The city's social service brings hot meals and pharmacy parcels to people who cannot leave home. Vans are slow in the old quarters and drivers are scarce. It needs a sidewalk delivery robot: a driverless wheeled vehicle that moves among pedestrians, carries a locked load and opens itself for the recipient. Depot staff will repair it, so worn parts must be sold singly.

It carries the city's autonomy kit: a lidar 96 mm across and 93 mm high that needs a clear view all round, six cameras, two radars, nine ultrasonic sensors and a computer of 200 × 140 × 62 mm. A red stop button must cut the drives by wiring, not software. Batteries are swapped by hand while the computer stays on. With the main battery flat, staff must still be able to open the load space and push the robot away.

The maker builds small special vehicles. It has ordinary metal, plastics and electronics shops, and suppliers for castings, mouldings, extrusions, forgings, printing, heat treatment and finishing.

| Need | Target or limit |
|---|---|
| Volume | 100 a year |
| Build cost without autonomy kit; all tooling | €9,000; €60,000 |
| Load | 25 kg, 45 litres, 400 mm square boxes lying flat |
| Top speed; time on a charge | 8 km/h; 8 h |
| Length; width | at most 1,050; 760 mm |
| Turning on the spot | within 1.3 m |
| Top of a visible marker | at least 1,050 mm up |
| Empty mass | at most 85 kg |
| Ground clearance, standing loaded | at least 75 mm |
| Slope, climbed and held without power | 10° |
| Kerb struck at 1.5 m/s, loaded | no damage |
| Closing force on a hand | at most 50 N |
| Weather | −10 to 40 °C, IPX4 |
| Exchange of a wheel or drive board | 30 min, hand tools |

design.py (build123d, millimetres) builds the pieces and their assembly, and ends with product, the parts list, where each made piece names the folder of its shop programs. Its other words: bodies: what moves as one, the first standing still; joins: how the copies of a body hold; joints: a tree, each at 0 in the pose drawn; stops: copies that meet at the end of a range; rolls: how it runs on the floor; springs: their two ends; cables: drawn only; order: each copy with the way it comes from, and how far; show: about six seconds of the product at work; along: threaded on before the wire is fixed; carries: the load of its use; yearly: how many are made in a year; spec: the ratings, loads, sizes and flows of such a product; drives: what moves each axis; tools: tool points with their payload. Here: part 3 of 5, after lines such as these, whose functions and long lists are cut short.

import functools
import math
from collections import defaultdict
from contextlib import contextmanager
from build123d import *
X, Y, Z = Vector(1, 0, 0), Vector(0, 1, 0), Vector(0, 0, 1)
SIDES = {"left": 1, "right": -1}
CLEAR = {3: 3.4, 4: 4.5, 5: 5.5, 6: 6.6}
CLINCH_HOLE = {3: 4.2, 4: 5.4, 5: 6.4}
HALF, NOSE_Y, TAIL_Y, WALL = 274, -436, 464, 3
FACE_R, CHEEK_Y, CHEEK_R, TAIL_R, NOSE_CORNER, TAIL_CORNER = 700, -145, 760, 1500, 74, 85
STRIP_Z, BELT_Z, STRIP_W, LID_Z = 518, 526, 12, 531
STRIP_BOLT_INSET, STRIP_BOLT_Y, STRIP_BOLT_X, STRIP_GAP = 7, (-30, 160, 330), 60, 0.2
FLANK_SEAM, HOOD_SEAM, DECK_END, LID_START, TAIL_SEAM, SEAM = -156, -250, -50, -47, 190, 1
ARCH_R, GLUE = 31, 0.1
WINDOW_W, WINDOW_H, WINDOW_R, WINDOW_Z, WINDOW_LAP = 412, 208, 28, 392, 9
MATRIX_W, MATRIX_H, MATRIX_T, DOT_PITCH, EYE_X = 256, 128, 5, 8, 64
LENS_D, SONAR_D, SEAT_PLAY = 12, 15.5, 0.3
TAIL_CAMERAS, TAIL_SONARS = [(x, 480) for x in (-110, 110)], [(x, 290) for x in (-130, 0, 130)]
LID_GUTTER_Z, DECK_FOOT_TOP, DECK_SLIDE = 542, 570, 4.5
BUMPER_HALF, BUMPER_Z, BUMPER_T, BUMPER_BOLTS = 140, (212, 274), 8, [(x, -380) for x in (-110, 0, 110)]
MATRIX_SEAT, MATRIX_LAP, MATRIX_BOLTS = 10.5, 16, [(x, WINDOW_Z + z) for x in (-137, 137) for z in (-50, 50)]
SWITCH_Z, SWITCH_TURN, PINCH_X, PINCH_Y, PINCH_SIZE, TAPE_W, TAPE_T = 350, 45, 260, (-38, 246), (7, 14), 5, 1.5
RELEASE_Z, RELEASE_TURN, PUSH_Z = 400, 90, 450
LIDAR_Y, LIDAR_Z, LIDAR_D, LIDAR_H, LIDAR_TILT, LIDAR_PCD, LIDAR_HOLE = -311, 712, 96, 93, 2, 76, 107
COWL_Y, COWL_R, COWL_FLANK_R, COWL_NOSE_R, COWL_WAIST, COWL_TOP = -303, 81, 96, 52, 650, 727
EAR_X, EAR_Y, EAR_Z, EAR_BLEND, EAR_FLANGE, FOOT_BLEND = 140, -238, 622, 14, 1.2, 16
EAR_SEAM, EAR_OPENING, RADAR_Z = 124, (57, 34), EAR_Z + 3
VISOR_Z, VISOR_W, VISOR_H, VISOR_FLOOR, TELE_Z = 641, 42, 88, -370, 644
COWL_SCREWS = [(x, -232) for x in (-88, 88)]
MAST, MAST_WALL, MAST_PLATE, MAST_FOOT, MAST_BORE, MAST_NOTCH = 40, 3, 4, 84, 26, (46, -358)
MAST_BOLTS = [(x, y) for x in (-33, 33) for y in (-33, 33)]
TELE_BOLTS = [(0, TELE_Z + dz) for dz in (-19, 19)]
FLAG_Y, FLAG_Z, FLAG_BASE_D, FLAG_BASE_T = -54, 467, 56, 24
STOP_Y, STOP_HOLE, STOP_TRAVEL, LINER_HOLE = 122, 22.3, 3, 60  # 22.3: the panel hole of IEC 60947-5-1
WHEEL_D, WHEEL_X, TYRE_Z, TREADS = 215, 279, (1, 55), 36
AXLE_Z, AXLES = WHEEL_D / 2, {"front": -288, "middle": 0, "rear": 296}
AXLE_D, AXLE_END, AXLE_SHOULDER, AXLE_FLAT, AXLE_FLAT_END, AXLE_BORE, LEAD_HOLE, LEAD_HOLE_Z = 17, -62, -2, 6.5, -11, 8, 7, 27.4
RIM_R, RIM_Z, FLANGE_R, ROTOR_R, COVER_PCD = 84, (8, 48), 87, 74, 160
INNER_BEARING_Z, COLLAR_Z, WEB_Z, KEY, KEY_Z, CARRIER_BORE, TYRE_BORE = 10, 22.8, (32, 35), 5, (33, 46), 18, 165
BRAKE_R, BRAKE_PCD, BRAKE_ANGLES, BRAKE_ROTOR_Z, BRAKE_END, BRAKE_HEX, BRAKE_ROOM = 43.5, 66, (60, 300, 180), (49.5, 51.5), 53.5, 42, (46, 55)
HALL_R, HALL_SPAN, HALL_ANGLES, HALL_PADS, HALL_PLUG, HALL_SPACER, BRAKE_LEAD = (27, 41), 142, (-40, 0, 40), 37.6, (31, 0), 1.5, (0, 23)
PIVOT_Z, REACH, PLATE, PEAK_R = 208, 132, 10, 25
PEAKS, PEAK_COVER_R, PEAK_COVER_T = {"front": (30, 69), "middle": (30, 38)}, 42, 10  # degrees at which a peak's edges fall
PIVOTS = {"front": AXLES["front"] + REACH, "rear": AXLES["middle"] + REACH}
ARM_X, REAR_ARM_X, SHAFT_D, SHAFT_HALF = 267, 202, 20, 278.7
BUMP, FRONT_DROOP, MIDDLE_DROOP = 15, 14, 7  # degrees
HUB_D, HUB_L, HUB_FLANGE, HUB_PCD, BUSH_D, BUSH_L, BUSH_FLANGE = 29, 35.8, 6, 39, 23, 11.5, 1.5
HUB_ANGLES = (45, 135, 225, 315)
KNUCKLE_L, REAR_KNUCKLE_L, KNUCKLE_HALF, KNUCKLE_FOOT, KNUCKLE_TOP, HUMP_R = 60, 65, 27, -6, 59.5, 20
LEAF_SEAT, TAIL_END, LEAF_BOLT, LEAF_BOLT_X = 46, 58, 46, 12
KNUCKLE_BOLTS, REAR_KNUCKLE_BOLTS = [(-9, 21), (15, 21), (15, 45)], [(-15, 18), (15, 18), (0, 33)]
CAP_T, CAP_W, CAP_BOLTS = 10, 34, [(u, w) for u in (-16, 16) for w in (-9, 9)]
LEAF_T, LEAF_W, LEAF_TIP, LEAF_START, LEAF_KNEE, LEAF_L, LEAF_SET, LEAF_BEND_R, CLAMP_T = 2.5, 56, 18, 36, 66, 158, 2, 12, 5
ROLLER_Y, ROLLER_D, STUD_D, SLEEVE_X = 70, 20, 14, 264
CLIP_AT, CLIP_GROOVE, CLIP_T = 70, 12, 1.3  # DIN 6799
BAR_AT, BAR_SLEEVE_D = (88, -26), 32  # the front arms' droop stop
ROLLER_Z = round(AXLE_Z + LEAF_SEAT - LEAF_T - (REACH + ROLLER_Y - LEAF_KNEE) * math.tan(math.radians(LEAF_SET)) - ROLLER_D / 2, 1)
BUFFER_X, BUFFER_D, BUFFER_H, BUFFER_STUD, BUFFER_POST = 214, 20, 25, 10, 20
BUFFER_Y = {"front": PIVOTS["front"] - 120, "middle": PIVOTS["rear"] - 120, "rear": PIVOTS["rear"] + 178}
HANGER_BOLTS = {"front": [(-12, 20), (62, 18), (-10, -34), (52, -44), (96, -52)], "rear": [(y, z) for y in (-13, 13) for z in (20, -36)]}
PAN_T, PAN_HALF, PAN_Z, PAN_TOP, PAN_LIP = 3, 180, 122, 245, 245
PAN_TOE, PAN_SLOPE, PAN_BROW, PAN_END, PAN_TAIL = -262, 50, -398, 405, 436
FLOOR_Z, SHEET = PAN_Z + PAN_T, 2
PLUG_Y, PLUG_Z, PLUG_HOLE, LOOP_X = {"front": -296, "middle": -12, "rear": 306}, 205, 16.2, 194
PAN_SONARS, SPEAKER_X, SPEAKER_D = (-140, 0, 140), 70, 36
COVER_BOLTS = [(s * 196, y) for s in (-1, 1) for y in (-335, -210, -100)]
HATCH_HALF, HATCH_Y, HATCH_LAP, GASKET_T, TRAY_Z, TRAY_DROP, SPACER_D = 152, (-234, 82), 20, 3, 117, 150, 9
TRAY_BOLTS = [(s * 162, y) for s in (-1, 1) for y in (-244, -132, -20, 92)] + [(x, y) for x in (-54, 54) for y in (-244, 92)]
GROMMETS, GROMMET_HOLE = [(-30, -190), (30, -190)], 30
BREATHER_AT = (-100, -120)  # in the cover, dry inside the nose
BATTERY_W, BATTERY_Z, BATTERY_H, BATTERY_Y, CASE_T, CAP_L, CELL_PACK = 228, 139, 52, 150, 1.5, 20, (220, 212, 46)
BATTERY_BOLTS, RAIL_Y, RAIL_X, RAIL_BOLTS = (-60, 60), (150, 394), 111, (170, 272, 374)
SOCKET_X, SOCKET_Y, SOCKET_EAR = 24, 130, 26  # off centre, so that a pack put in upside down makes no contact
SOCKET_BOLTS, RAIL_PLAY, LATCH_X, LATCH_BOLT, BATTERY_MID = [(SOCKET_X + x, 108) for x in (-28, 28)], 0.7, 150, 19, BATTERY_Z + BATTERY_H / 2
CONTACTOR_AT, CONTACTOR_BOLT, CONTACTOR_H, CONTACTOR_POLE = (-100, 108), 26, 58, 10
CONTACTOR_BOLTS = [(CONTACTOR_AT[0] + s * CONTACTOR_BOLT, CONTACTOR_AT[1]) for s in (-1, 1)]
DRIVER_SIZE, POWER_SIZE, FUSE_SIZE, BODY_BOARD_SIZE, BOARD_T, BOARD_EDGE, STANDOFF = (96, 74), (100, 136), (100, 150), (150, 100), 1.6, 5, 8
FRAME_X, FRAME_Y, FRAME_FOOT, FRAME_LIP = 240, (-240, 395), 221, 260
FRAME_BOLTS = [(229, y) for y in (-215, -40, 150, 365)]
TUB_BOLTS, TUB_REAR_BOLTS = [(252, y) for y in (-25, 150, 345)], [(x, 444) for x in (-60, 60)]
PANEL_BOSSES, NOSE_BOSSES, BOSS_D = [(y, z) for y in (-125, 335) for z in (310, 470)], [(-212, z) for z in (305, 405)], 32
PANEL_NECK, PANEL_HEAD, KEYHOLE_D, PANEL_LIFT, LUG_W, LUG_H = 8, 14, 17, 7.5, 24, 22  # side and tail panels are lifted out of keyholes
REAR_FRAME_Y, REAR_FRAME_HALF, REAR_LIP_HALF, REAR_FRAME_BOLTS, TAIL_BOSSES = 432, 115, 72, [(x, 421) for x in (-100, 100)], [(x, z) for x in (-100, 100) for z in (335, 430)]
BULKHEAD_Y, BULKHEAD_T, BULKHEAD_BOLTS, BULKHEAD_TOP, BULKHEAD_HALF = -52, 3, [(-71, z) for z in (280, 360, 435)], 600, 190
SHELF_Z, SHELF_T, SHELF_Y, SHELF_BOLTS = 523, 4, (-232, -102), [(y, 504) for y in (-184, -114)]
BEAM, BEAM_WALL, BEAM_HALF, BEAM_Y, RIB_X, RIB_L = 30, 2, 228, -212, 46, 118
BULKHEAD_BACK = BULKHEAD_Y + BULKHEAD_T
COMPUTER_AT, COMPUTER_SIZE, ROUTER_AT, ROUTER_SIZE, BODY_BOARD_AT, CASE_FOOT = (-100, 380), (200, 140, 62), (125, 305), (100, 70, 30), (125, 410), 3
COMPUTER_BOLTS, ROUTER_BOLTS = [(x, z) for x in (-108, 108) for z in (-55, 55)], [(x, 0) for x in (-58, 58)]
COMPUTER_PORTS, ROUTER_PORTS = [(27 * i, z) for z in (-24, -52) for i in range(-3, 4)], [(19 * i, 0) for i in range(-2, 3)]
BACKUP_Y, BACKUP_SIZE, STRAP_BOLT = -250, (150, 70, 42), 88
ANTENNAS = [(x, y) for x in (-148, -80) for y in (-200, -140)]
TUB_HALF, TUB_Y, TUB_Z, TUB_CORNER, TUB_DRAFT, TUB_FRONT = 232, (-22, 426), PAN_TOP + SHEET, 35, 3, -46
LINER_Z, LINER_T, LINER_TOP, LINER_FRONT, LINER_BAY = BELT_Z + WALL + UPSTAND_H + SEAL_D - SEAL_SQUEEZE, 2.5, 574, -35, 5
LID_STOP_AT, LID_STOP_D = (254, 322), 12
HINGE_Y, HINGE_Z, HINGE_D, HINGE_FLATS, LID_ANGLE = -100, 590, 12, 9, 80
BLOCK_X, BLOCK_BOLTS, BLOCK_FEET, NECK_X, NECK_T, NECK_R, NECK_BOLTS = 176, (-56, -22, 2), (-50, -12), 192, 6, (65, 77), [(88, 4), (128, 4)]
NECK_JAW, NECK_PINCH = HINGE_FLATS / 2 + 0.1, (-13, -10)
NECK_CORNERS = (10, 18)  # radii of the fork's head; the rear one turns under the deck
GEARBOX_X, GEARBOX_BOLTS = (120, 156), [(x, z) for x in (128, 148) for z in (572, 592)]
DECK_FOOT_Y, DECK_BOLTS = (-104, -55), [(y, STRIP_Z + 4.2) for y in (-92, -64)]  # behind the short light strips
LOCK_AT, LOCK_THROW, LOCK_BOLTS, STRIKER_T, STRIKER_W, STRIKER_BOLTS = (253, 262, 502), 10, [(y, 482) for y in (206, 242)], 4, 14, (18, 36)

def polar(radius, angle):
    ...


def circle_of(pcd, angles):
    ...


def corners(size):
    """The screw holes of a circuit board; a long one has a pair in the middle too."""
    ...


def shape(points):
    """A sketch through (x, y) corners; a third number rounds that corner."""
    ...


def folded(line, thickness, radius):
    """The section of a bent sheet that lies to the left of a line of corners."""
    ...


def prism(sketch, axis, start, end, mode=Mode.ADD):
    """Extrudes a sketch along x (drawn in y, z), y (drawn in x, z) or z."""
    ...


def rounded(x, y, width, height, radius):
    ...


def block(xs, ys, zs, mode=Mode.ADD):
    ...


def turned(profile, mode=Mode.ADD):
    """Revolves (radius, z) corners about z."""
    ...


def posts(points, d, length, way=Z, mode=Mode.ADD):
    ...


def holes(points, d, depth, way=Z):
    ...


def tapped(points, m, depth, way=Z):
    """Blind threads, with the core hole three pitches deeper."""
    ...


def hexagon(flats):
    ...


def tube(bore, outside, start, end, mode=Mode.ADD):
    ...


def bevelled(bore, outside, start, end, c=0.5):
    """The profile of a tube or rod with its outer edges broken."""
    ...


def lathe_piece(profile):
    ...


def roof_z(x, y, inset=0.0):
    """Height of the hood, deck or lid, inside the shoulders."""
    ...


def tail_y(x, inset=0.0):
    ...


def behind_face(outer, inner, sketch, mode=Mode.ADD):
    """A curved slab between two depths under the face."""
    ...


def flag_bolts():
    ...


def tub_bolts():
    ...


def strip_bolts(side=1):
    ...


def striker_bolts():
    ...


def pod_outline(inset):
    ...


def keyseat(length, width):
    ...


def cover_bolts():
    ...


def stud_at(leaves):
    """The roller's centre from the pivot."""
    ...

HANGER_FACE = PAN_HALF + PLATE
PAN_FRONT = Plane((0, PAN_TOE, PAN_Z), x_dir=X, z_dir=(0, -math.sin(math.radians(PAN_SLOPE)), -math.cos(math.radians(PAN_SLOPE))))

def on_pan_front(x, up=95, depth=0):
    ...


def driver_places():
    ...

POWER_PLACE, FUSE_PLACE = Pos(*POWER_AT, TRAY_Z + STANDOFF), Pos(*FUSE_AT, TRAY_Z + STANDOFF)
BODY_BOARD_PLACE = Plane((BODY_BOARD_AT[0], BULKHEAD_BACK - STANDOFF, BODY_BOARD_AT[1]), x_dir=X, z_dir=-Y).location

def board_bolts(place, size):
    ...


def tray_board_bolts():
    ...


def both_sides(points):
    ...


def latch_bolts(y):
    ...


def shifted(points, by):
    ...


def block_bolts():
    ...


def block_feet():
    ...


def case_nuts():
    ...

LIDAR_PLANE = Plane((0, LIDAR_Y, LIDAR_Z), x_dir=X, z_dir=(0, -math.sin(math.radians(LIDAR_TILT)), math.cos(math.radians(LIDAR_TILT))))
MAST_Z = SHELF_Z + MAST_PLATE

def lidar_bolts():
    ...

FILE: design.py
def make_mast():
    with BuildPart() as mast:
        prism(rounded(0, 0, MAST, MAST, 4), "z", 0, LIDAR_Z - MAST_Z + 9)
        prism(rounded(0, 0, MAST - 2 * MAST_WALL, MAST - 2 * MAST_WALL, 1), "z", 0, LIDAR_Z - MAST_Z + 9, Mode.SUBTRACT)
        split(bisect_by=Plane((0, 0, LIDAR_Z - MAST_PLATE - MAST_Z), z_dir=LIDAR_PLANE.z_dir), keep=Keep.BOTTOM)
        holes([(x, -MAST / 2, z - MAST_Z) for x, z in TELE_BOLTS], 3, MAST_WALL, Y)
    return mast.part


def make_mast_foot():
    with BuildPart() as foot:
        prism(rounded(0, 0, MAST_FOOT, MAST_FOOT, 8), "z", 0, MAST_PLATE)
        holes([(*p, 0) for p in MAST_BOLTS], CLEAR[5], MAST_PLATE)
        holes([(0, 0, 0)], MAST_BORE, MAST_PLATE)
    return foot.part


def make_mast_head():
    with BuildPart() as head:
        tube(MAST_BORE, LIDAR_D - 4, 0, MAST_PLATE)
        holes([(*p, 0) for p in lidar_bolts()], CLEAR[4], MAST_PLATE)
    return head.part


def make_hinge_block():
    """A gusset between bulkhead and shelf, so that the lid's torque bends neither."""
    back, foot, toe = BULKHEAD_Y - HINGE_Y, SHELF_Z - HINGE_Z, BLOCK_FEET[0] - 9
    with BuildPart() as piece:
        prism(shape([(-14, 16, 15), (toe, foot + 20, 12), (toe, foot), (back, foot), (back, 10), (28, 10, 8), (18, 16, 8)]), "z", 0, PLATE)
        prism(shape([(-14, -20, 6), (24, -20, 6), (24, foot + 22, 6), (-30, foot + 22, 6)]), "z", 0, PLATE, Mode.SUBTRACT)
        holes([(0, 0, 0)], 16, PLATE)
        tapped([(back, z, PLATE / 2) for z in BLOCK_BOLTS], 5, 13, -X)
        tapped([(y, foot, PLATE / 2) for y in BLOCK_FEET], 5, 13, Y)
    return piece.part


HINGE_BUSH_PROFILE = [(6.05, 0), (7.6, 0), (8.02, 0.8), (8.02, PLATE), (11, PLATE), (11, NECK_X - BLOCK_X - 0.3), (6.05, NECK_X - BLOCK_X - 0.3)]
HINGE_HALF = NECK_X + NECK_T - 0.3
HINGE_PROFILE = bevelled(0, HINGE_D - 0.04, -HINGE_HALF, HINGE_HALF)
HINGE_KEY = (4, 20, sum(GEARBOX_X) / 2)


def make_hinge_bush():
    return lathe_piece(HINGE_BUSH_PROFILE)


def make_hinge_shaft():
    """Along z; its key lies on +x."""
    width, length, at = HINGE_KEY
    with BuildPart() as shaft:
        turned(HINGE_PROFILE)
        for s in (-1, 1):
            tapped([(0, 0, s * HINGE_HALF)], 5, 13, -s * Z)
            for k in (-1, 1):
                block((k * HINGE_FLATS / 2, k * HINGE_D), (-9, 9), (s * NECK_X, s * 300), Mode.SUBTRACT)
        extrude(Plane((HINGE_D / 2 - 2.5, 0, at), x_dir=Z, z_dir=X) * keyseat(length, width), 4, mode=Mode.SUBTRACT)
    return shaft.part


def make_gooseneck():
    """Its fork drops over the shaft's flats, and a screw under the shaft draws it shut."""
    (inner, outer), jaw, (front, pinch), back, top, low = NECK_R, NECK_JAW, NECK_PINCH, 17, 13, -5
    end = NECK_BOLTS[-1][0] + 10
    rise = lambda radius, y: math.sqrt(radius ** 2 - y ** 2)
    with BuildPart() as neck:
        with BuildSketch():
            with BuildLine():
                seat = rise(HINGE_D / 2, jaw)
                FilletPolyline((front, pinch - 5), (front, top), (back, top), (back, -rise(inner, back)), radius=NECK_CORNERS)
                RadiusArc((back, -rise(inner, back)), (rise(inner, top), top), -inner)
                FilletPolyline((rise(inner, top), top), (end, top), (end, low), (rise(outer, low), low), radius=4)
                RadiusArc((rise(outer, low), low), (jaw, -rise(outer, jaw)), outer)
                Line((jaw, -rise(outer, jaw)), (jaw, seat))
                RadiusArc((jaw, seat), (-jaw, seat), -HINGE_D / 2)
                Polyline((-jaw, seat), (-jaw, pinch - 5), (front, pinch - 5))
            make_face()
        extrude(amount=NECK_T, dir=Z)
        holes([(*p, 0) for p in NECK_BOLTS], 4.6, NECK_T)
        holes([(front, pinch, NECK_T / 2)], CLEAR[3], -front, X)
        holes([(jaw, pinch, NECK_T / 2)], 3, back, X)
    return neck.part


def make_striker():
    x, y, z = LOCK_AT
    with BuildPart() as striker:
        prism(folded([(y + 44, LINER_Z), (y - 1, LINER_Z), (y - 1, z - 10)], STRIKER_T, STRIKER_T + 1), "x", x - STRIKER_W / 2, x + STRIKER_W / 2)
        holes([(*p, LINER_Z) for p in striker_bolts()], 4.6, STRIKER_T, -Z)
        holes([(x, y - 1, z)], 8, STRIKER_T, Y)
    return striker.part


# ---------------------------------------------------------------- Bought parts

def screw(d, length, head):
    """A shank down from z = 0, under a head of that profile with its socket."""
    with BuildPart() as piece:
        turned([(0, -length), (0.38 * d, -length), (d / 2, 0.12 * d - length), (d / 2, 0), *head, (0, head[-1][1])])
        with BuildSketch(Plane.XY.offset(head[-1][1])):
            RegularPolygon(0.31 * d, 6, major_radius=False)
        extrude(amount=-0.35 * d, mode=Mode.SUBTRACT)
    return piece.part


def make_cap_screw(m, length):
    r = {3: 2.75, 4: 3.5, 5: 4.25, 6: 5}[m]
    return screw(m, length, [(r, 0), (r, 0.9 * m), (0.9 * r, m)])


def make_button_screw(m, length):
    r = {3: 2.85, 4: 3.8, 5: 4.75, 6: 5.25, 8: 7}[m]
    return screw(m, length, [(r, 0), (r, 0.08 * m), (0.85 * r, 0.3 * m), (0.42 * m, 0.55 * m)])


def make_tapping_screw(d, length):
    return lathe_piece([(0, -length), (0.1 * d, -length), (d / 2, 0.8 * d - length), (d / 2, 0), (0.95 * d, 0), (0.95 * d, 0.48 * d), (0.62 * d, 0.83 * d), (0, 0.83 * d)])


def make_set_screw(m, length):
    return lathe_piece([(0, -length), (0.38 * m, -length), (m / 2, 0.12 * m - length), (m / 2, 0), (m / 4, 0), (m / 4, -3), (0, -3)])


def make_clinch_nut(m):
    r = {4: 3.95, 5: 4.35}[m]
    return lathe_piece([(m / 2, -0.9), (CLINCH_HOLE[m] / 2, -0.9), (CLINCH_HOLE[m] / 2, 0), (r, 0), (r, 2), (m / 2, 2)])


def make_e_clip():
    with BuildPart() as clip:
        tube(CLIP_GROOVE, 23, 0, CLIP_T)
        prism(shape([(0, -5.2), (12, -5.2), (12, 5.2), (0, 5.2)]), "z", 0, CLIP_T, Mode.SUBTRACT)
    return clip.part


def make_lid_stop():
    height = LINER_Z - BELT_Z - WALL
    return lathe_piece([(0, -height), (0.42 * LID_STOP_D, -height), (LID_STOP_D / 2, 0), (0, 0)])


def make_panel_nut(bore, flats, height):
    with BuildPart() as nut:
        prism(hexagon(flats), "z", 0, height)
        holes([(0, 0, 0)], bore, height)
    return nut.part


def make_slab(width, depth, height, radius=2):
    with BuildPart() as slab:
        prism(rounded(0, 0, width, depth, radius), "z", 0, height)
    return slab.part


def make_wheel_socket():
    with BuildPart() as socket:
        turned([(0, -14), (8, -14), (8, 0), (11, 0), (11, 3), (7, 3), (7, 19.5, 3), (0, 19.5)])
        posts([(0, 0, LOOP_X - PAN_HALF)], 12, 24, X)
    return socket.part


def make_breather():
    """Its membrane and the air ways under its cap are not drawn."""
    with BuildPart() as breather:
        turned([(0, -12), (7, -12), (8, -11), (8, 0), (9, 0), (9, 9, 2), (0, 9)])
        prism(hexagon(20), "z", 0, 4)
    return breather.part


def make_sonar():
    return lathe_piece([(0, -14), (10, -14), (10, 0), (SONAR_D / 2, 0), (SONAR_D / 2, 7.5, 1), (0, 7.5)])


def make_speaker():
    return lathe_piece([(0, -18), (12, -18), (22, -4), (22, 0), (SPEAKER_D / 2, 0), (SPEAKER_D / 2, 4), (15, 4), (5, 1), (0, 2)])


def make_fisheye_camera():
    with BuildPart() as camera:
        prism(rounded(0, 0, 20, 20, 3), "z", -14, 0)
        turned([(0, 0), (LENS_D / 2, 0), (LENS_D / 2, 8.5, 1.4), (0, 9.3)])
    return camera.part


def make_tele_camera():
    with BuildPart() as camera:
        prism(rounded(0, 0, 28, 46, 4), "z", 0, 3)
        prism(rounded(0, 0, 28, 28, 3), "z", 3, 18)
        turned([(0, 18), (10, 18), (10, 35), (8, 35), (7.5, 34), (0, 34.5)])
        holes([(x, z - TELE_Z, 0) for x, z in TELE_BOLTS], CLEAR[3], 3)
    return camera.part


def make_lidar():
    r = LIDAR_D / 2
    with BuildPart() as lidar:
        turned([(0, 0), (r, 0), (r, LIDAR_H - 9), (0, LIDAR_H - 9)])
        holes([(*p, 0) for p in lidar_bolts()], 4, 10)
    return lidar.part


def make_lidar_cap():
    r = LIDAR_D / 2 + 0.5
    return lathe_piece([(0, 0), (r, 0), (r, 9, 3), (r - 6, 9), (r - 6.5, 8.4), (0, 8.4)])


def make_matrix():
    outer = MATRIX_SEAT - MATRIX_T
    with BuildPart() as matrix:
        behind_face(outer, outer + MATRIX_T, rounded(0, WINDOW_Z, MATRIX_W, MATRIX_H, 1))
        behind_face(outer + 1, 22, rounded(0, WINDOW_Z, 80, 40, 8))
    return matrix.part


HEART = ["..##...##..", ".####.####.", "###########", "###########", "###########", ".#########.", "..#######..", "...#####...", "....###....", ".....#....."]


def make_eye():
    # Only the lit lamps of the matrix are drawn, as a piece of their own
    dots = [((i - 5) * DOT_PITCH, WINDOW_Z + (4.5 - j) * DOT_PITCH) for j, row in enumerate(HEART) for i, lamp in enumerate(row) if lamp == "#"]
    sketches = []
    for size in (DOT_PITCH + 0.4, DOT_PITCH - 1.8):
        with BuildSketch() as squares:
            with Locations(*dots):
                Rectangle(size, size)
        sketches.append(squares.sketch)
    with BuildPart() as eye:
        behind_face(WALL + 2, WALL + 2.5, sketches[0])
        behind_face(WALL + 1, WALL + 2.2, sketches[1])
    return eye.part


def make_call_panel():
    with BuildPart() as panel:
        prism(pod_outline(3.3), "z", -3, 1)
        with Locations((0, 38, 1)):
            Cylinder(11, 3)
        with Locations((0, 38, 2.5)):
            Cylinder(8, 1, mode=Mode.SUBTRACT)
    return panel.part


def make_stop_switch():
    return lathe_piece([(0, -42), (10.5, -42), (10.5, -14), (11, -14), (11, 0), (15, 0), (15, 1.5), (7.1, 1.5), (7.1, -10), (0, -10)])


def make_stop_head():
    return lathe_piece([(0, STOP_TRAVEL - 10), (7, STOP_TRAVEL - 10), (7, STOP_TRAVEL + 1.5), (29, STOP_TRAVEL + 1.5, 2), (29, 14, 5), (0, 17)])


def make_key_switch():
    return lathe_piece([(0, -30), (10.5, -30), (10.5, -14), (11, -14), (11, 0), (14.5, 0), (14.5, 2), (12, 4), (7.1, 4), (7.1, -10), (0, -10)])


def keyhole(face):
    block((-1, 1), (-4.5, 4.5), (face - 6, face), Mode.SUBTRACT)


def make_key_barrel():
    with BuildPart() as barrel:
        tube(0, 14, -10, 4)
        keyhole(4)
    return barrel.part


def make_push_head():
    return lathe_piece([(0, STOP_TRAVEL - 10), (7, STOP_TRAVEL - 10), (7, 8, 1), (0, 8)])


def flanged_case(size, bolts, ports):
    """A case with a foot at each end, and keyed sockets on its face."""
    width, height, depth = size
    prism(rounded(0, 0, width + 30, height, 5), "z", 0, CASE_FOOT)
    prism(rounded(0, 0, width, height, 5), "z", 0, depth)
    holes([(*p, 0) for p in bolts], CLEAR[4], CASE_FOOT)
    posts([(*p, depth) for p in ports], 13, 8)
    holes([(*p, depth) for p in ports], 9, 8)


def make_computer():
    width, height, depth = COMPUTER_SIZE
    with BuildPart() as computer:
        flanged_case(COMPUTER_SIZE, COMPUTER_BOLTS, COMPUTER_PORTS)
        with BuildSketch(Plane.XY.offset(depth)):
            with GridLocations(12, 0, 15, 1):
                Rectangle(8, height / 2 + 1, align=(Align.CENTER, Align.MIN))
        extrude(amount=-24, mode=Mode.SUBTRACT)
    return computer.part


def make_router():
    with BuildPart() as router:
        flanged_case(ROUTER_SIZE, ROUTER_BOLTS, ROUTER_PORTS)
    return router.part


def make_contactor():
    with BuildPart() as contactor:
        prism(rounded(0, 0, 2 * CONTACTOR_BOLT + 12, 20, 6), "z", 0, 4)
        tube(0, 40, 0, CONTACTOR_H - 6)
        posts([(s * CONTACTOR_POLE, 0, 0) for s in (-1, 1)], 10, CONTACTOR_H)
        block((-1, 1), (-16, 16), (0, CONTACTOR_H + 8))
        holes([(s * CONTACTOR_BOLT, 0, 0) for s in (-1, 1)], CLEAR[4], 4)
    return contactor.part


def make_blanking_grommet():
    r = LINER_HOLE / 2
    return lathe_piece([(0, -2), (r + 3, -2), (r + 3, 0), (r, 0), (r, LINER_T), (r + 1, LINER_T), (r, LINER_T + 2), (r - 2, LINER_T + 2), (r - 2, 0), (0, 0)])


def make_grommet():
    r = GROMMET_HOLE / 2
    return lathe_piece([(r - 4, -2), (r, -2), (r + 1, 0), (r, 0), (r, SHEET), (r + 3, SHEET), (r + 3, SHEET + 2), (r - 4, SHEET + 2)])


def make_battery_socket():
    with BuildPart() as socket:
        prism(rounded(0, 0, 36, 16, 2), "z", -12, 19)
        prism(rounded(0, 0, 64, 22, 3), "z", 0, 6)
        prism(rounded(0, 0, 32, 12, 1), "z", 5, 19, Mode.SUBTRACT)
        holes([(s * SOCKET_EAR, 0, 0) for s in (-1, 1)], 3, 6)
    return socket.part


def make_battery_plug():
    with BuildPart() as plug:
        prism(rounded(0, 0, 31.6, 11.6, 1), "z", -14, 0)
        prism(rounded(0, 0, 36, 16, 2), "z", 0, 4)
        prism(rounded(0, 0, 44, 24, 2), "z", 4, 10)
    return plug.part

def make_latch_housing():
    with BuildPart() as housing:
        prism(rounded(0, 0, 22, 2 * LATCH_BOLT + 12, 6), "z", 0, 8)
        holes([(0, 0, 1)], 14.1, 7)
        holes([(0, s * LATCH_BOLT, 0) for s in (-1, 1)], 4, 6.5)
    return housing.part


def make_latch_knob():
    """The cam, with a lock barrel that only its key turns."""
    with BuildPart() as knob:
        tube(0, 14, 1.1, 8.1)
        prism(rounded(-14, 0, 52, 22, 10), "z", 8.1, 12)
        tube(0, 18, 12, 21)
        keyhole(21)
    return knob.part


def make_lid_gearmotor():
    with BuildPart() as motor:
        prism(rounded((HINGE_Y - 18 + BULKHEAD_Y) / 2, HINGE_Z - 4.5, BULKHEAD_Y - HINGE_Y + 18, 39, 3), "x", *GEARBOX_X)
        posts([(sum(GEARBOX_X) / 2, BULKHEAD_Y - 20, HINGE_Z - 24)], 31, 66, -Z)
        holes([(GEARBOX_X[0], HINGE_Y, HINGE_Z)], 22.1, 40, X)
        holes([(x, BULKHEAD_Y, z) for x, z in GEARBOX_BOLTS], 4, 10, -Y)
    return motor.part


def make_lid_gearmotor_output():
    with BuildPart() as output:
        tube(HINGE_D, 22, GEARBOX_X[0] - 1, GEARBOX_X[1] + 1)
        block((0, HINGE_D / 2 + 1.8), (-HINGE_KEY[0] / 2, HINGE_KEY[0] / 2), (0, 200), Mode.SUBTRACT)
    return output.part


def make_lock_solenoid():
    """The wire of the release lock pulls the bolt back from the front end, and goes slack when the coil draws it."""
    x, y, z = LOCK_AT
    with BuildPart() as lock:
        prism(rounded(x, z, 2 * (x - FRAME_X), 24, 2), "y", y - 66, y - 10)
        prism(rounded(y - 38, z - 12, 56, 28, 3), "x", FRAME_X, FRAME_X + CASE_FOOT)
        posts([(x, y - 66, z)], 9, 8, -Y)
        holes([(x, y - 10, z)], 6.1, 30 + LOCK_THROW, -Y)
        holes([(FRAME_X, *p) for p in LOCK_BOLTS], CLEAR[4], CASE_FOOT, X)
    return lock.part


def make_lock_bolt():
    return lathe_piece([(0, -40), (3, -40), (3, 3), (1.5, 6), (0, 6)])


# ---------------------------------------------------------------- Where each copy goes, in the order of assembly

# Every screw that goes into metal gets medium threadlocker
PLACES, BODIES, STEPS = defaultdict(list), defaultdict(list, chassis=[]), [[]]
JOINS, JOINTS, STOPS, SPRINGS, DRIVES, WHEELS = [], [], [], [], [], []
HERE = Location()


def at(point, way=Z, x_dir=None):
    """A place whose z points that way."""
    return Plane(Vector(*point), z_dir=way, x_dir=x_dir).location


def across(side, x, thickness, y, z):
    """The place of a plate that is drawn in (y, z), with its inner face at that distance from the middle."""
    return at((x if side > 0 else -x - thickness, y, z), X, Y)


def copy(name, place, body="chassis"):
    PLACES[name].append(place)
    BODIES[body].append(f"{name}-{len(PLACES[name])}")
    return BODIES[body][-1]


def step(copies, way=None, **more):
    """They come from way, whose length is their travel."""
    moves = {"from": list(way.normalized()), "travel": round(way.length, 1)} if way is not None else {}
    STEPS[-1].append({"put": list(copies), **moves, **more})


def fit(name, places, way=None, body="chassis", **joins):
    """Puts one copy or several, and joins each to the copies named: press=..., glue=..."""
    made = [copy(name, place, body) for place in (places if isinstance(places, list) else [places])]
    step(made, way)
    for kind, others in joins.items():
        JOINS.extend([one, other, kind] for one in made for other in (others if isinstance(others, list) else [others]))
    return made if isinstance(places, list) else made[0]


def fasten(name, points, way, body="chassis", reach=2, **joins):
    """Screws or nuts that bear on these points and face that way."""
    length = float(name.rpartition("x")[2]) if "x" in name else 4
    return fit(name, [at(p, way) for p in points], way * (length + reach), body, **joins)


@contextmanager
def aside(name, way=None, **more):
    """A group that is built on the bench, then put in as one."""
    STEPS.append([])
    yield
    steps = STEPS.pop()
    STEPS[-1].append({"group": name, "steps": steps})
    step(["@" + name], way, **more)


def joint(name, kind, on, moves, point, axis, **more):
    JOINTS.append({"name": name, "type": kind, "on": on, "moves": moves, "at": list(point), "axis": list(axis), **more})


def wheel_place(side, axle):
    return at((SIDES[side] * WHEEL_X, AXLES[axle], AXLE_Z), X * SIDES[side], -Z)


def fit_wheel(side, axle):
    """A hub motor: axle, stator and brake stay with the arm; rim, magnets and tyre turn."""
    place, out = wheel_place(side, axle), X * SIDES[side]
    arm, wheel = f"{side} {axle} arm", f"{side} {axle} wheel"
    spot = lambda points, z: [(place * Pos(*p, z)).position for p in points]

    def fit_bearing(size, z, way, housing):
        rings = [copy(f"Bearing {size} {ring}", place * Pos(0, 0, z), body) for ring, body in (("inner", arm), ("outer", wheel))]
        step(rings, way)
        JOINS.append([rings[1], housing, "press"])

    with aside(wheel + " motor", out * 130):
        shaft = fit("Axle", place, None, arm)
        fit("Axle grommet", place * Pos(0, 0, AXLE_END), -out * 14, arm, glue=shaft)
        fit("Lead sleeve", place * at((AXLE_BORE / 2 - 0.5, 0, LEAD_HOLE_Z), X), -Z * 14, arm, glue=shaft)
        fit("Axle key", place * at((CARRIER_BORE / 2 - 3, 0, sum(KEY_Z) / 2), X, Z), -Z * 10, arm, press=shaft)
        with aside(wheel + " stator", out * 50):
            carrier = fit("Stator carrier", place, None, arm, press=shaft)
            core, winding = copy("Stator core", place, arm), copy("Stator winding", place, arm)
            step([core, winding], out * 30)
            JOINS.append([core, carrier, "glue"])
            fit("Hall sensor", [place * Rot(0, 0, a) for a in HALL_ANGLES], -out * 12, arm, glue=core)
            step([copy("Brake", place, arm), copy("Brake lining", place, wheel)], out * 20)
            bolts, seat = circle_of(BRAKE_PCD, BRAKE_ANGLES), WEB_Z[0] - HALL_SPACER
            fit("Hall spacer", [place * Pos(*p, seat) for p in bolts[:2] + circle_of(BRAKE_PCD, [0])], -out * 22, arm, glue=carrier)
            fit("Hall board", place * at((0, 0, seat), -Z, X), -out * 22, arm)
            fasten("Button screw M3x12", spot(bolts[:2], seat - BOARD_T), -out, arm)
            fasten("Button screw M3x10", spot(bolts[2:], WEB_Z[0]), -out, arm)
        # Each bearing is pressed into its housing by its outer ring; the wave washer takes up the end play with 150 N
        with aside(wheel + " rotor", out * 65):
            rim = fit("Rim", place, None, wheel)
            fit_bearing("6202", RIM_Z[1], -out * 55, rim)
            magnets = fit("Magnet ring", place, -out * 40, wheel, glue=rim)
            fit("Wheel disc", place, out * 20, wheel, glue=rim)
        fit("Wave washer", place * Pos(0, 0, INNER_BEARING_Z + 12), -out * 90, arm)
        fit("O-ring", place * Pos(0, 0, RIM_Z[0] + 0.65), -out * 80, wheel)
        with aside(wheel + " cover", -out * 90):
            cover = fit("Motor cover", place, None, wheel)
            fit_bearing("6004", INNER_BEARING_Z, out * 14, cover)
        fasten("Button screw M4x12", spot(cover_bolts(), RIM_Z[0] - 4), -out, wheel)
        fit("Lip seal", place * Pos(0, 0, 4), -out * 80, wheel, press=cover)
        tyre = fit("Tyre", place, out * 65, wheel, press=rim)
    middle = ARM_X + PLATE - REAR_KNUCKLE_L / 2 if axle == "rear" else ARM_X - KNUCKLE_L / 2
    cap = Vector(SIDES[side] * middle, AXLES[axle], AXLE_Z - AXLE_FLAT - CAP_T)
    fit("Axle cap", at(cap, Z, Y), -Z * 12, arm)
    fasten("Cap screw M5x20", [cap + Vector(w, u, 0) for u, w in CAP_BOLTS], -Z, arm)
    joint(wheel, "hinge", arm, wheel, place.position, X)
    DRIVES.append({"joint": wheel, "by": [core, magnets], "rated": 4, "peak": 14, "speed": 1185, "brake": True})
    WHEELS.append([wheel, tyre])


def fit_hub(face, inward, body):
    """The flanged hub of an arm, with a bush in each end."""
    hub = fit("Arm hub", at(face, inward, Y), inward * 15, body)
    fit("Pivot bush", at(face, inward), -inward * 14, body, press=hub)
    fit("Pivot bush", at(face + inward * HUB_L, -inward), inward * 14, body, press=hub)
    fasten("Cap screw M5x16", [face + inward * (PLATE + HUB_FLANGE) + Vector(0, *p) for p in circle_of(HUB_PCD, HUB_ANGLES)], inward, body)


def fit_rear_arm(side):
    s, body, y = SIDES[side], f"{side} rear arm", PIVOTS["rear"]
    out = X * s
    fit("Rear spacer", at((s * HANGER_FACE, y, PIVOT_Z), out), out * 100)
    with aside(body, out * 100):
        arm = fit("Rear arm", across(s, REAR_ARM_X, PLATE, y, PIVOT_Z), None, body)
        stud = Vector(s * REAR_ARM_X, y, PIVOT_Z) + Vector(0, *stud_at(2))
        pin = fit("Roller stud", at(stud, out), out * 14, body, press=arm)
        fit("Wide washer M6", at(stud, -out), -out * 5, body)
        fasten("Button screw M6x12", [stud - out * 1.6], -out, body)
        fit_hub(Vector(s * REAR_ARM_X, y, PIVOT_Z), out, body)
        knuckle = fit("Rear knuckle", at((s * (REAR_ARM_X + PLATE + REAR_KNUCKLE_L / 2), AXLES["rear"], AXLE_Z), out, Y * s), out * 10, body)
        fasten("Button screw M6x20", [(s * REAR_ARM_X, AXLES["rear"] + u, AXLE_Z + v) for u, v in REAR_KNUCKLE_BOLTS], -out, body)
        fit("Bogie roller", at(stud + out * (PLATE + 2.2), out), out * 70, body)
        sleeve = fit("Stop sleeve", at(stud + out * (SLEEVE_X - REAR_ARM_X), out), out * 16, body, glue=pin)
    joint(f"{side} bogie", "hinge", "chassis", body, (s * REAR_ARM_X, y, PIVOT_Z), X, range=[-BUMP, BUMP], holds_by="load")  # the ground rocks it
    STOPS.append({"joint": f"{side} bogie", "at": BUMP, "between": [knuckle, BUFFERS[side, "rear"]]})
    return sleeve


def fit_leading_arm(side, axle, sleeve):
    s, body, y = SIDES[side], f"{side} {axle} arm", AXLES[axle] + REACH
    out, leaves, on = X * s, 1 if axle == "front" else 2, "chassis" if axle == "front" else f"{side} rear arm"
    seat = Vector(s * (ARM_X - KNUCKLE_L / 2), AXLES[axle], AXLE_Z + LEAF_SEAT)
    with aside(body, out * 100):
        arm = fit(axle.capitalize() + " arm", across(s, ARM_X, PLATE, y, PIVOT_Z), None, body)
        fit_hub(Vector(s * (ARM_X + PLATE), y, PIVOT_Z), -out, body)
        knuckle = fit("Knuckle", at(seat - Z * LEAF_SEAT, X, Y), -out * 10, body)
        fasten("Cap screw M6x70", [(s * (ARM_X - KNUCKLE_L), AXLES[axle] + u, AXLE_Z + v) for u, v in KNUCKLE_BOLTS], -out, body)
        for k in range(1, leaves + 1):
            leaf = fit("Leaf spring", Pos(seat - Z * k * LEAF_T), -Z * 12, body)
            root = seat - Z * (k - 0.5) * LEAF_T
            # Of two leaves the upper bears on the roller through the lower
            SPRINGS.append({"copy": leaf, "from": [body, list(root + Y * LEAF_START)], "to": [on, [root.X, y + ROLLER_Y, ROLLER_Z + ROLLER_D / 2 - (k - 1) * LEAF_T]]})
        clamp = seat + Y * LEAF_BOLT - Z * (leaves * LEAF_T + CLAMP_T)
        fit("Leaf clamp", Pos(clamp), -Z * 10, body)
        fasten("Cap screw M6x20", [clamp + X * k * LEAF_BOLT_X for k in (-1, 1)], -Z, body)
    fit("End washer", at((s * SHAFT_HALF, y, PIVOT_Z), out), out * 5)
    fasten("Button screw M8x16", [(s * (SHAFT_HALF + 2), y, PIVOT_Z)], out)
    front, back = PEAKS[axle]
    fit(axle.capitalize() + " peak cover", at((s * (ARM_X + PLATE), y, PIVOT_Z), out, Vector(0, *polar(s, (front - back) / 2))), out * 15, body, glue=arm)  # on pull-release tape
    droop = FRONT_DROOP if axle == "front" else MIDDLE_DROOP
    joint(body, "hinge", on, body, (s * ARM_X, y, PIVOT_Z), -X, range=[-droop, BUMP])
    STOPS.append({"joint": body, "at": -droop, "between": [arm, sleeve]})
    STOPS.append({"joint": body, "at": BUMP, "between": [knuckle, BUFFERS[side, axle]]})
    if axle == "middle":
        STOPS.append({"joint": f"{side} bogie", "at": -BUMP, "between": [knuckle, BUFFERS[side, axle]]})


def strip_place(s, low, high):
    """The right light strip is the left one turned over."""
    return Pos(0, 0, low) if s > 0 else Pos(0, 0, high) * Rot(0, 180, 0)


def fit_board(name, place, size):
    board = fit(name, place, (place * Pos(Z * 20)).position - place.position)
    up = (place * Pos(Z)).position - place.position
    fasten("Button screw M3x6", [p + up * BOARD_T for p in board_bolts(place, size)], up)
    return board


# The pan, with all that it carries inside
BUFFERS = {}
pan = fit("Pan", HERE)
fasten("Clinch nut M5", [(*p, PAN_TOP - PAN_T) for p in both_sides(FRAME_BOLTS)], -Z, press=pan)
fasten("Clinch nut M4", [(*p, PAN_TOP - PAN_T) for p in COVER_BOLTS + REAR_FRAME_BOLTS] + [(*p, PAN_Z) for p in SOCKET_BOLTS + CONTACTOR_BOLTS], -Z, press=pan)
fasten("Clinch nut M4", [(*p, FLOOR_Z) for p in TRAY_BOLTS], Z, press=pan)
for side, s in SIDES.items():
    for axle, y in PLUG_Y.items():
        fit("Wheel socket", at((s * PAN_HALF, y, PLUG_Z), X * s, -Y if axle == "rear" else Y), X * s * 20)
        fit("Panel nut M16", at((s * (PAN_HALF - PAN_T), y, PLUG_Z), -X * s), -X * s * 14)
        place = Pos(s * BUFFER_X, BUFFER_Y[axle], PAN_TOP - PAN_T - BUFFER_POST)
        fit("Buffer post", place, -Z * 10)
        BUFFERS[side, axle] = fit("Buffer", place, -Z * 12)
    fasten("Button screw M6x12", [(s * BUFFER_X, y, PAN_TOP) for y in BUFFER_Y.values()], Z)
    fit("Battery rail", Pos(s * RAIL_X, sum(RAIL_Y) / 2, FLOOR_Z) * Rot(0, 0, 90 - 90 * s), Z * 130)
    fasten("Tapping screw 4.2x13", [(s * RAIL_X, y, PAN_Z) for y in RAIL_BOLTS], -Z)
fit("Sonar", [at(on_pan_front(x, depth=PAN_T), PAN_FRONT.z_dir) for x in PAN_SONARS], -PAN_FRONT.z_dir * 12, glue=pan)
fit("Speaker", at(on_pan_front(SPEAKER_X, depth=PAN_T), PAN_FRONT.z_dir), -PAN_FRONT.z_dir * 10, glue=pan)
LATCHES = {}
for side, s in SIDES.items():
    place = at((s * LATCH_X, PAN_END, BATTERY_MID), Y, X * s)
    LATCHES[s] = [copy("Latch housing", place), copy("Latch knob", place, side + " latch")]
    step(LATCHES[s], Y * 70)
    joint(side + " latch", "hinge", "chassis", side + " latch", place.position, -Y * s, range=[0, 90], holds_by=LATCHES[s])
fasten("Button screw M4x8", latch_bolts(PAN_END - PAN_T), -Y)
fit("Contactor", Pos(*CONTACTOR_AT, FLOOR_Z), Z * 130)
fasten("Button screw M4x10", [(*p, FLOOR_Z + 4) for p in CONTACTOR_BOLTS], Z)
with aside("battery socket", Z * 130):
    fit("Socket bracket", HERE)
    battery_socket = fit("Battery socket", at((SOCKET_X, SOCKET_Y, BATTERY_MID), Y, X), Y * 16)
    fasten("Button screw M3x6", [(SOCKET_X + s * SOCKET_EAR, SOCKET_Y - SHEET, BATTERY_MID) for s in (-1, 1)], -Y)
fasten("Button screw M4x10", [(*p, FLOOR_Z + SHEET) for p in SOCKET_BOLTS], Z)
with aside("board tray", -Z * TRAY_DROP):
    tray = fit("Board tray", Pos(0, 0, TRAY_Z))
    fit("Stand-off", [Pos(p.X, p.Y, TRAY_Z) for p in tray_board_bolts()], -Z * 12, press=tray)
    fit("Gasket spacer", [Pos(*p, TRAY_Z + PAN_T) for p in TRAY_BOLTS], Z * 10, glue=tray)
    fit("Tray gasket", Pos(0, 0, TRAY_Z + PAN_T), Z * 10, glue=tray)
    under = Pos(0, 0, PAN_T - STANDOFF)
    for place in driver_places().values():
        fit("Thermal pad", place * under * Pos(3, 12), Z * 20, glue=tray)
        fit_board("Wheel driver", place, DRIVER_SIZE)
    fit("Thermal pad", POWER_PLACE * under * Pos(-24, -33) * Rot(0, 0, 90), Z * 20, glue=tray)
    fit_board("Power board", POWER_PLACE, POWER_SIZE)
    fit_board("Fuse board", FUSE_PLACE, FUSE_SIZE)
fasten("Button screw M4x12", [(*p, TRAY_Z) for p in TRAY_BOLTS], -Z)
# Shafts and bar lie loose in the pan's wide holes, and line the hangers up before these are screwed tight
fit("Cross shaft", [at((0, y, PIVOT_Z), X) for y in PIVOTS.values()], X * 500)
bar_at = Vector(0, PIVOTS["front"] + BAR_AT[0], PIVOT_Z + BAR_AT[1])
bar = fit("Stop bar", at(bar_at, X), X * 500)
for side, s in SIDES.items():
    stud = Vector(s * PAN_HALF, PIVOTS["front"] + ROLLER_Y, ROLLER_Z)
    with aside(side + " front hanger", X * s * 110):
        front_hanger = fit("Front hanger", across(s, PAN_HALF, PLATE, PIVOTS["front"], PIVOT_Z))
        fit("Roller stud", at(stud, X * s), X * s * 14, press=front_hanger)
        fit("Front roller", at(stud + X * s * (PLATE + 2.2), X * s), X * s * 70)
        fit("E-clip", at(stud + X * s * CLIP_AT, X * s, Z), -Z * 20)
    fit("Rear hanger", across(s, PAN_HALF, PLATE, PIVOTS["rear"], PIVOT_Z), X * s * 110)
    for which, y in PIVOTS.items():
        bolts = HANGER_BOLTS[which] + [stud_at(1)] * (which == "front")
        screws = [copy("Button screw M6x12", at((s * (PAN_HALF - PAN_T), y + dy, PIVOT_Z + dz), -X * s)) for dy, dz in bolts]
        step(screws, path=[[-s * 14, 0, 0], [0, -30, 0], [0, 0, 120]])
fasten("Set screw M5x12", [(s * (PAN_HALF + PLATE / 2), y - SHAFT_D / 2 - 12, PIVOT_Z) for s in (-1, 1) for y in PIVOTS.values()], -Y)
fasten("Set screw M5x12", [bar_at + Vector(s * (PAN_HALF + PLATE / 2), SHAFT_D / 2 + 12) for s in (-1, 1)], Y)
with aside("pan cover", Z * 20):
    cover = fit("Pan cover", Pos(0, 0, PAN_TOP))
    fasten("Clinch nut M4", [(s * STRAP_BOLT, BACKUP_Y, PAN_TOP) for s in (-1, 1)], -Z, press=cover)
    fasten("Clinch nut M5", [(*p, TUB_Z) for p in BUMPER_BOLTS], Z, press=cover)
    fit("Grommet", [Pos(*p, PAN_TOP) for p in GROMMETS], Z * 10, snap=cover)
    fit("Breather", Pos(*BREATHER_AT, TUB_Z), Z * 20)
    fit("Panel nut M16", at((*BREATHER_AT, PAN_TOP), -Z), -Z * 14)
    fit("Backup battery", Pos(0, BACKUP_Y, TUB_Z), Z * 10, glue=cover)  # on pull-release tape
    fit("Battery strap", Pos(0, BACKUP_Y, TUB_Z), Z * 50)
    fasten("Button screw M4x10", [(s * STRAP_BOLT, BACKUP_Y, TUB_Z + CASE_T) for s in (-1, 1)], Z)
fasten("Button screw M4x10", [(*p, TUB_Z) for p in COVER_BOLTS], Z)

# The frame, with the lid's drive and the lidar
for side, s in SIDES.items():
    with aside(side + " frame", Z * 20):
        frame = fit(side.capitalize() + " frame", HERE)
        fasten("Clinch nut M4", [(s * x, y, BELT_Z - SHEET) for x, y in TUB_BOLTS], -Z, press=frame)
        fasten("Clinch nut M4", [(s * (FRAME_X - SHEET), *p) for p in DECK_BOLTS], -X * s, press=frame)
        if s > 0:
            fasten("Clinch nut M4", [(FRAME_X - SHEET, *p) for p in LOCK_BOLTS], -X, press=frame)
            lock = [copy("Lock solenoid", HERE), copy("Lock bolt", at(LOCK_AT, Y), "lock bolt")]
            step(lock, X * 40)
            fasten("Button screw M4x8", [(FRAME_X + CASE_FOOT, *p) for p in LOCK_BOLTS], X)
    fasten("Button screw M5x10", [(s * x, y, PAN_TOP + SHEET) for x, y in FRAME_BOLTS], Z)
with aside("rear frame", Z * 20):
    frame = fit("Rear frame", HERE)
    fasten("Clinch nut M4", [(*p, BELT_Z - SHEET) for p in TUB_REAR_BOLTS], -Z, press=frame)
fasten("Button screw M4x10", [(*p, TUB_Z + SHEET) for p in REAR_FRAME_BOLTS], Z)
HINGE = at((0, HINGE_Y, HINGE_Z), X, Y)
with aside("bulkhead", path=[[0, 130, 0], [0, 0, 360]]):
    bulkhead = fit("Bulkhead", HERE)
    for s in (-1, 1):
        fasten("Clinch nut M4", [(s * (FRAME_X - SHEET - BULKHEAD_T), *p) for p in BULKHEAD_BOLTS], -X * s, press=bulkhead)
    fasten("Clinch nut M4", [(x, BULKHEAD_BACK, z) for x, z in case_nuts()], Y, press=bulkhead)
    fit("Stand-off", [at((x, BULKHEAD_BACK, z), -Y) for x, z in shifted(corners(BODY_BOARD_SIZE), BODY_BOARD_AT)], Y * 12, press=bulkhead)
    with aside("lid drive", -Y * 20):
        hinge_shaft = fit("Hinge shaft", HINGE, None, "lid")
        fit("Hinge key", HINGE * at((HINGE_D / 2 - 2.5, 0, HINGE_KEY[2]), X, Z), Y * 8, "lid", press=hinge_shaft)
        gearmotor = [copy("Lid gearmotor", HERE), copy("Lid gearmotor output", HINGE, "lid")]
        step(gearmotor, X * 90)
        for side, s in SIDES.items():
            with aside(side + " hinge block", X * s * 30):
                hinge_block = fit("Hinge block", across(s, BLOCK_X, PLATE, HINGE_Y, HINGE_Z))
                fit("Hinge bush", at((s * BLOCK_X, HINGE_Y, HINGE_Z), X * s), X * s * 14, press=hinge_block)
    fasten("Button screw M5x12", [(x, BULKHEAD_BACK, z) for x, z in block_bolts()], Y)
    fasten("Button screw M4x10", [(x, BULKHEAD_BACK, z) for x, z in GEARBOX_BOLTS], Y)
with aside("shelf", -Y * 160):
    shelf = fit("Shelf", HERE)
    beam = fit("Shelf beam", Pos(0, BEAM_Y, SHELF_Z - SHELF_T - BEAM / 2), -Z * 10, weld=shelf)  # stitched TIG fillets
    fit("Shelf rib", [across(s, RIB_X, SHELF_T, BEAM_Y - BEAM / 2, SHELF_Z - SHELF_T) for s in (-1, 1)], -Z * 30, weld=[shelf, beam])
    for s in (-1, 1):
        fasten("Clinch nut M4", [(s * (FRAME_X - SHEET - SHELF_T), *p) for p in SHELF_BOLTS], -X * s, press=shelf)
    fasten("Clinch nut M5", [(x, LIDAR_Y + y, SHELF_Z - SHELF_T) for x, y in MAST_BOLTS], -Z, press=shelf)
    fit("Antenna", [Pos(*p, SHELF_Z) for p in ANTENNAS], Z * 10, glue=shelf)
    with aside("mast", Z * 10):  # TIG fillets
        foot = fit("Mast foot", Pos(0, LIDAR_Y, SHELF_Z))
        mast = fit("Mast", Pos(0, LIDAR_Y, MAST_Z), Z * 10, weld=foot)
        fit("Mast head", LIDAR_PLANE.offset(-MAST_PLATE).location, Z * 10, weld=mast)
    fasten("Button screw M5x12", [(x, LIDAR_Y + y, MAST_Z) for x, y in MAST_BOLTS], Z)
    fit("Cable bush", Pos(0, LIDAR_Y, SHELF_Z - SHELF_T), -Z * 12, glue=foot)
    lidar = [copy("Lidar", LIDAR_PLANE.location), copy("Lidar cap", LIDAR_PLANE.offset(LIDAR_H - 9).location)]
    step(lidar, Z * 10)
    for p in lidar_bolts():
        fasten("Button screw M4x12", [LIDAR_PLANE.from_local_coords((*p, -MAST_PLATE))], -LIDAR_PLANE.z_dir)
    fit("Tele camera", at((0, LIDAR_Y - MAST / 2, TELE_Z), -Y, X), -Y * 10)
    fasten("Button screw M3x6", [(x, LIDAR_Y - MAST / 2 - 3, z) for x, z in TELE_BOLTS], -Y)
for s in (-1, 1):
    fasten("Button screw M4x10", [(s * FRAME_X, *p) for p in BULKHEAD_BOLTS + SHELF_BOLTS], X * s)
fasten("Button screw M5x16", block_feet(), -Z, reach=40)
fit_board("Body board", BODY_BOARD_PLACE, BODY_BOARD_SIZE)
CASES = {name: at((x, BULKHEAD_Y, z), -Y, X) for name, (x, z) in (("Computer", COMPUTER_AT), ("Router", ROUTER_AT))}
for name, place in CASES.items():
    step([copy(name, place)], path=[[0, -60, 0], [0, 0, 30], [0, -340, 0]])
fasten("Button screw M4x10", [(x, BULKHEAD_Y - CASE_FOOT, z) for x, z in case_nuts()], -Y)

# Arms and wheels
bogies = {side: fit_rear_arm(side) for side in SIDES}
for side, s in SIDES.items():
    out = X * s
    fit("Front spacer", at((s * HANGER_FACE, PIVOTS["front"], PIVOT_Z), out), out * 100)
    sleeve = fit("Bar sleeve", at(bar_at + out * SLEEVE_X, out), out * 16, glue=bar)
    fit_leading_arm(side, "front", sleeve)
    fit_leading_arm(side, "middle", bogies[side])
    for axle in AXLES:
        fit_wheel(side, axle)

# Tub, panels, light strips, lid, deck, nose, flag and battery
def fit_lugs(points, panel, tail=False):
    for x, y in points:
        out = Vector(x, y - TAIL_Y + TAIL_R).normalized() if tail else X * math.copysign(1, x)
        lug = fit("Panel lug", at((x, y, STRIP_Z), Z, out), -out * 10, glue=panel)
        fit("Threaded insert M3", Pos(x, y, STRIP_Z), Z * 8, press=lug)


def fit_tail_lock(case, barrel, z):
    place = at((0, TAIL_Y, z), Y, X)
    unit = [copy(case, place), copy(barrel, place, barrel.lower())]
    step(unit, Y * 40)
    fit("Panel nut M22", at((0, tail_y(15.6, WALL), z), -Y, X), -Y * 35)
    return unit


tub = fit("Tub", HERE, Z * 300)
fasten("Button screw M4x10", [(*p, BELT_Z + WALL) for p in tub_bolts()], Z)
fit("Pinch strip", [Pos(s * PINCH_X, sum(PINCH_Y) / 2, BELT_Z + WALL) for s in (-1, 1)], Z * 10, glue=tub)
# Each panel hangs in four keyholes, and the light strips' screws under the lid hold it there. With the strips off it lifts out over the arms; tub, lid, deck and wheels stay
panels = {}
for side, s in SIDES.items():
    with aside(side + " panel", path=[[0, 0, PANEL_LIFT], [s * 6, 0, 0], [s * 5, 2.5, 0], [0, 0, 22], [s * 120, 0, 0]]):
        panels[side] = fit(side.capitalize() + " panel", HERE)
        fit("Panel boss", [at((s * FRAME_X, *p), X * s) for p in PANEL_BOSSES], -X * s * 10, glue=panels[side])
        fit_lugs(strip_bolts(s)[:-1], panels[side])
        if s < 0:
            fit("Flag spacer", across(s, FRAME_X, HALF - WALL - FRAME_X, FLAG_Y, FLAG_Z), X * 10, glue=panels[side])
fit("Flag base", at((-HALF, FLAG_Y, FLAG_Z), -X, -Y), -X * 20)
step([copy("Cap screw M5x45", at((SHEET - FRAME_X, *p), X)) for p in flag_bolts()], path=[[130, 0, 0], [0, -400, 0]])
with aside("tail", path=[[0, 0, PANEL_LIFT], [0, 70, 0]]):
    tail = fit("Tail panel", HERE)
    fit("Tail boss", [at((x, REAR_FRAME_Y, z), Y, X * x) for x, z in TAIL_BOSSES], -Y * 10, glue=tail)
    fit_lugs([strip_bolts(s)[-1] for s in SIDES.values()], tail, True)
    fit("Fisheye camera", [at((x, tail_y(abs(x) + 10, WALL), z), Y, X) for x, z in TAIL_CAMERAS], -Y * 12, glue=tail)
    fit("Sonar", [at((x, tail_y(abs(x) + 10, WALL), z), Y) for x, z in TAIL_SONARS], -Y * 12, glue=tail)
    key_switch = fit_tail_lock("Key switch", "Key barrel", SWITCH_Z)
    release = fit_tail_lock("Release lock", "Release barrel", RELEASE_Z)
    push_button = fit_tail_lock("Push switch", "Push head", PUSH_Z)
for side, s in SIDES.items():
    with aside(side + " light strip", X * s * 300):
        strip = fit("Light strip", strip_place(s, STRIP_Z, BELT_Z))
        fit("LED tape", strip_place(s, STRIP_Z + 0.5, STRIP_Z + 0.5 + TAPE_W), -Z * 10, glue=strip)
    fasten("Button screw M3x16", [(*p, BELT_Z + WALL) for p in strip_bolts(s)], Z)
with aside("lid", Z * 130, aside={lock[1]: [0, -LOCK_THROW, 0]}):
    lid = fit("Lid", HERE, None, "lid")
    stop_at = Vector(0, STOP_Y, roof_z(0, STOP_Y - 15))
    stop_button = [copy("Stop switch", Pos(stop_at), "lid"), copy("Stop head", Pos(stop_at), "stop head")]
    step(stop_button, Z * 50)
    fit("Panel nut M22", at((0, STOP_Y, roof_z(10, STOP_Y + 13, WALL)), -Z, X), -Z * 45, "lid")
    fit("Lid edge", HERE, -Y * 12, "lid", glue=lid)
    fit("Lid grip", HERE, Y * 10, "lid", glue=lid)
    for side, s in SIDES.items():
        fit(side.capitalize() + " lid bracket", HERE, -Z * 100, "lid", glue=lid)
        fit("Gooseneck", across(s, NECK_X, NECK_T, HINGE_Y, HINGE_Z), -X * s * 10, "lid")
        fasten("Tapping screw 4.2x19", [(s * NECK_X, HINGE_Y + y, HINGE_Z + z) for y, z in NECK_BOLTS], -X * s, "lid")
    striker_block = fit("Striker block", HERE, -Z * 40, "lid", glue=lid)
    liner = fit("Liner", HERE, -Z * 50, "lid", glue=[lid, striker_block])
    fit("Blanking grommet", Pos(0, STOP_Y, LINER_TOP - LINER_T), -Z * 10, "lid", snap=liner)  # the stop switch is changed through its hole
    fit("Lid seal", Pos(0, 0, LINER_Z), -Z * 20, "lid", glue=liner)
    fit("Rim edge", HERE, -Z * 30, "lid", glue=liner)
    fit("Lid stop", [Pos(*p, LINER_Z) for p in both_sides([LID_STOP_AT])], -Z * 20, "lid", glue=liner)
    fit("Striker", HERE, -Z * 10, "lid")
    fasten("Tapping screw 4.2x19", [(*p, LINER_Z - STRIKER_T) for p in striker_bolts()], -Z, "lid")
for s in (-1, 1):
    fit("Wide washer M5", at((s * (NECK_X + NECK_T), HINGE_Y, HINGE_Z), X * s), X * s * 5, "lid")
    fasten("Button screw M5x12", [(s * (NECK_X + NECK_T + 1.2), HINGE_Y, HINGE_Z)], X * s, "lid")
    fasten("Cap screw M3x25", [(s * (NECK_X + NECK_T / 2), HINGE_Y + NECK_PINCH[0], HINGE_Z + NECK_PINCH[1])], -Y, "lid")
with aside("deck", path=[[0, -DECK_SLIDE, 0], [0, 0, 290]]):
    with aside("turret"):
        cowl = fit("Turret cowl", HERE)
        fit("Camera pocket", HERE, Y * 40, glue=cowl)
        for side, s in SIDES.items():
            hump = fit(side.capitalize() + " ear", HERE, X * s * 40, glue=cowl)
            with aside(side + " radar", X * s * 30):
                cap = fit(side.capitalize() + " ear cap", HERE, snap=hump)
                fit("Radar", at((s * (EAR_X - WALL), EAR_Y, RADAR_Z), -X * s, Y), -X * s * 25, glue=cap)  # on pull-release tape
    deck = fit("Deck", HERE, -Z * 20)
    for side in SIDES:
        fit(side.capitalize() + " lid gutter", HERE, -Z * 90, glue=deck)
        fit(side.capitalize() + " deck foot", HERE, -Z * 60, glue=deck)
    fasten("Tapping screw 4.2x16", [(x, y, roof_z(abs(x) + 1.5, y - 3.8, WALL)) for x, y in COWL_SCREWS], -Z)
fit("Lidar seal", LIDAR_PLANE.offset(COWL_TOP - LIDAR_Z - 6).location, LIDAR_PLANE.z_dir * 90, glue=cowl)
for side, s in SIDES.items():
    fasten("Button screw M4x10", [(s * (FRAME_X + 4), *p) for p in DECK_BOLTS], X * s, reach=40)
    with aside(side + " short strip", X * s * 30):
        strip = fit("Short strip", Pos(s * (HALF + 1 - STRIP_W / 2), 0, STRIP_Z - STRIP_GAP + GLUE), glue=panels[side])  # on pull-release tape
        fit("Short LED tape", at((s * (HALF + 1 - STRIP_W), (FLANK_SEAM + TUB_FRONT) / 2, (STRIP_Z + BELT_Z) / 2), -X * s, Y), -X * s * 5, glue=strip)
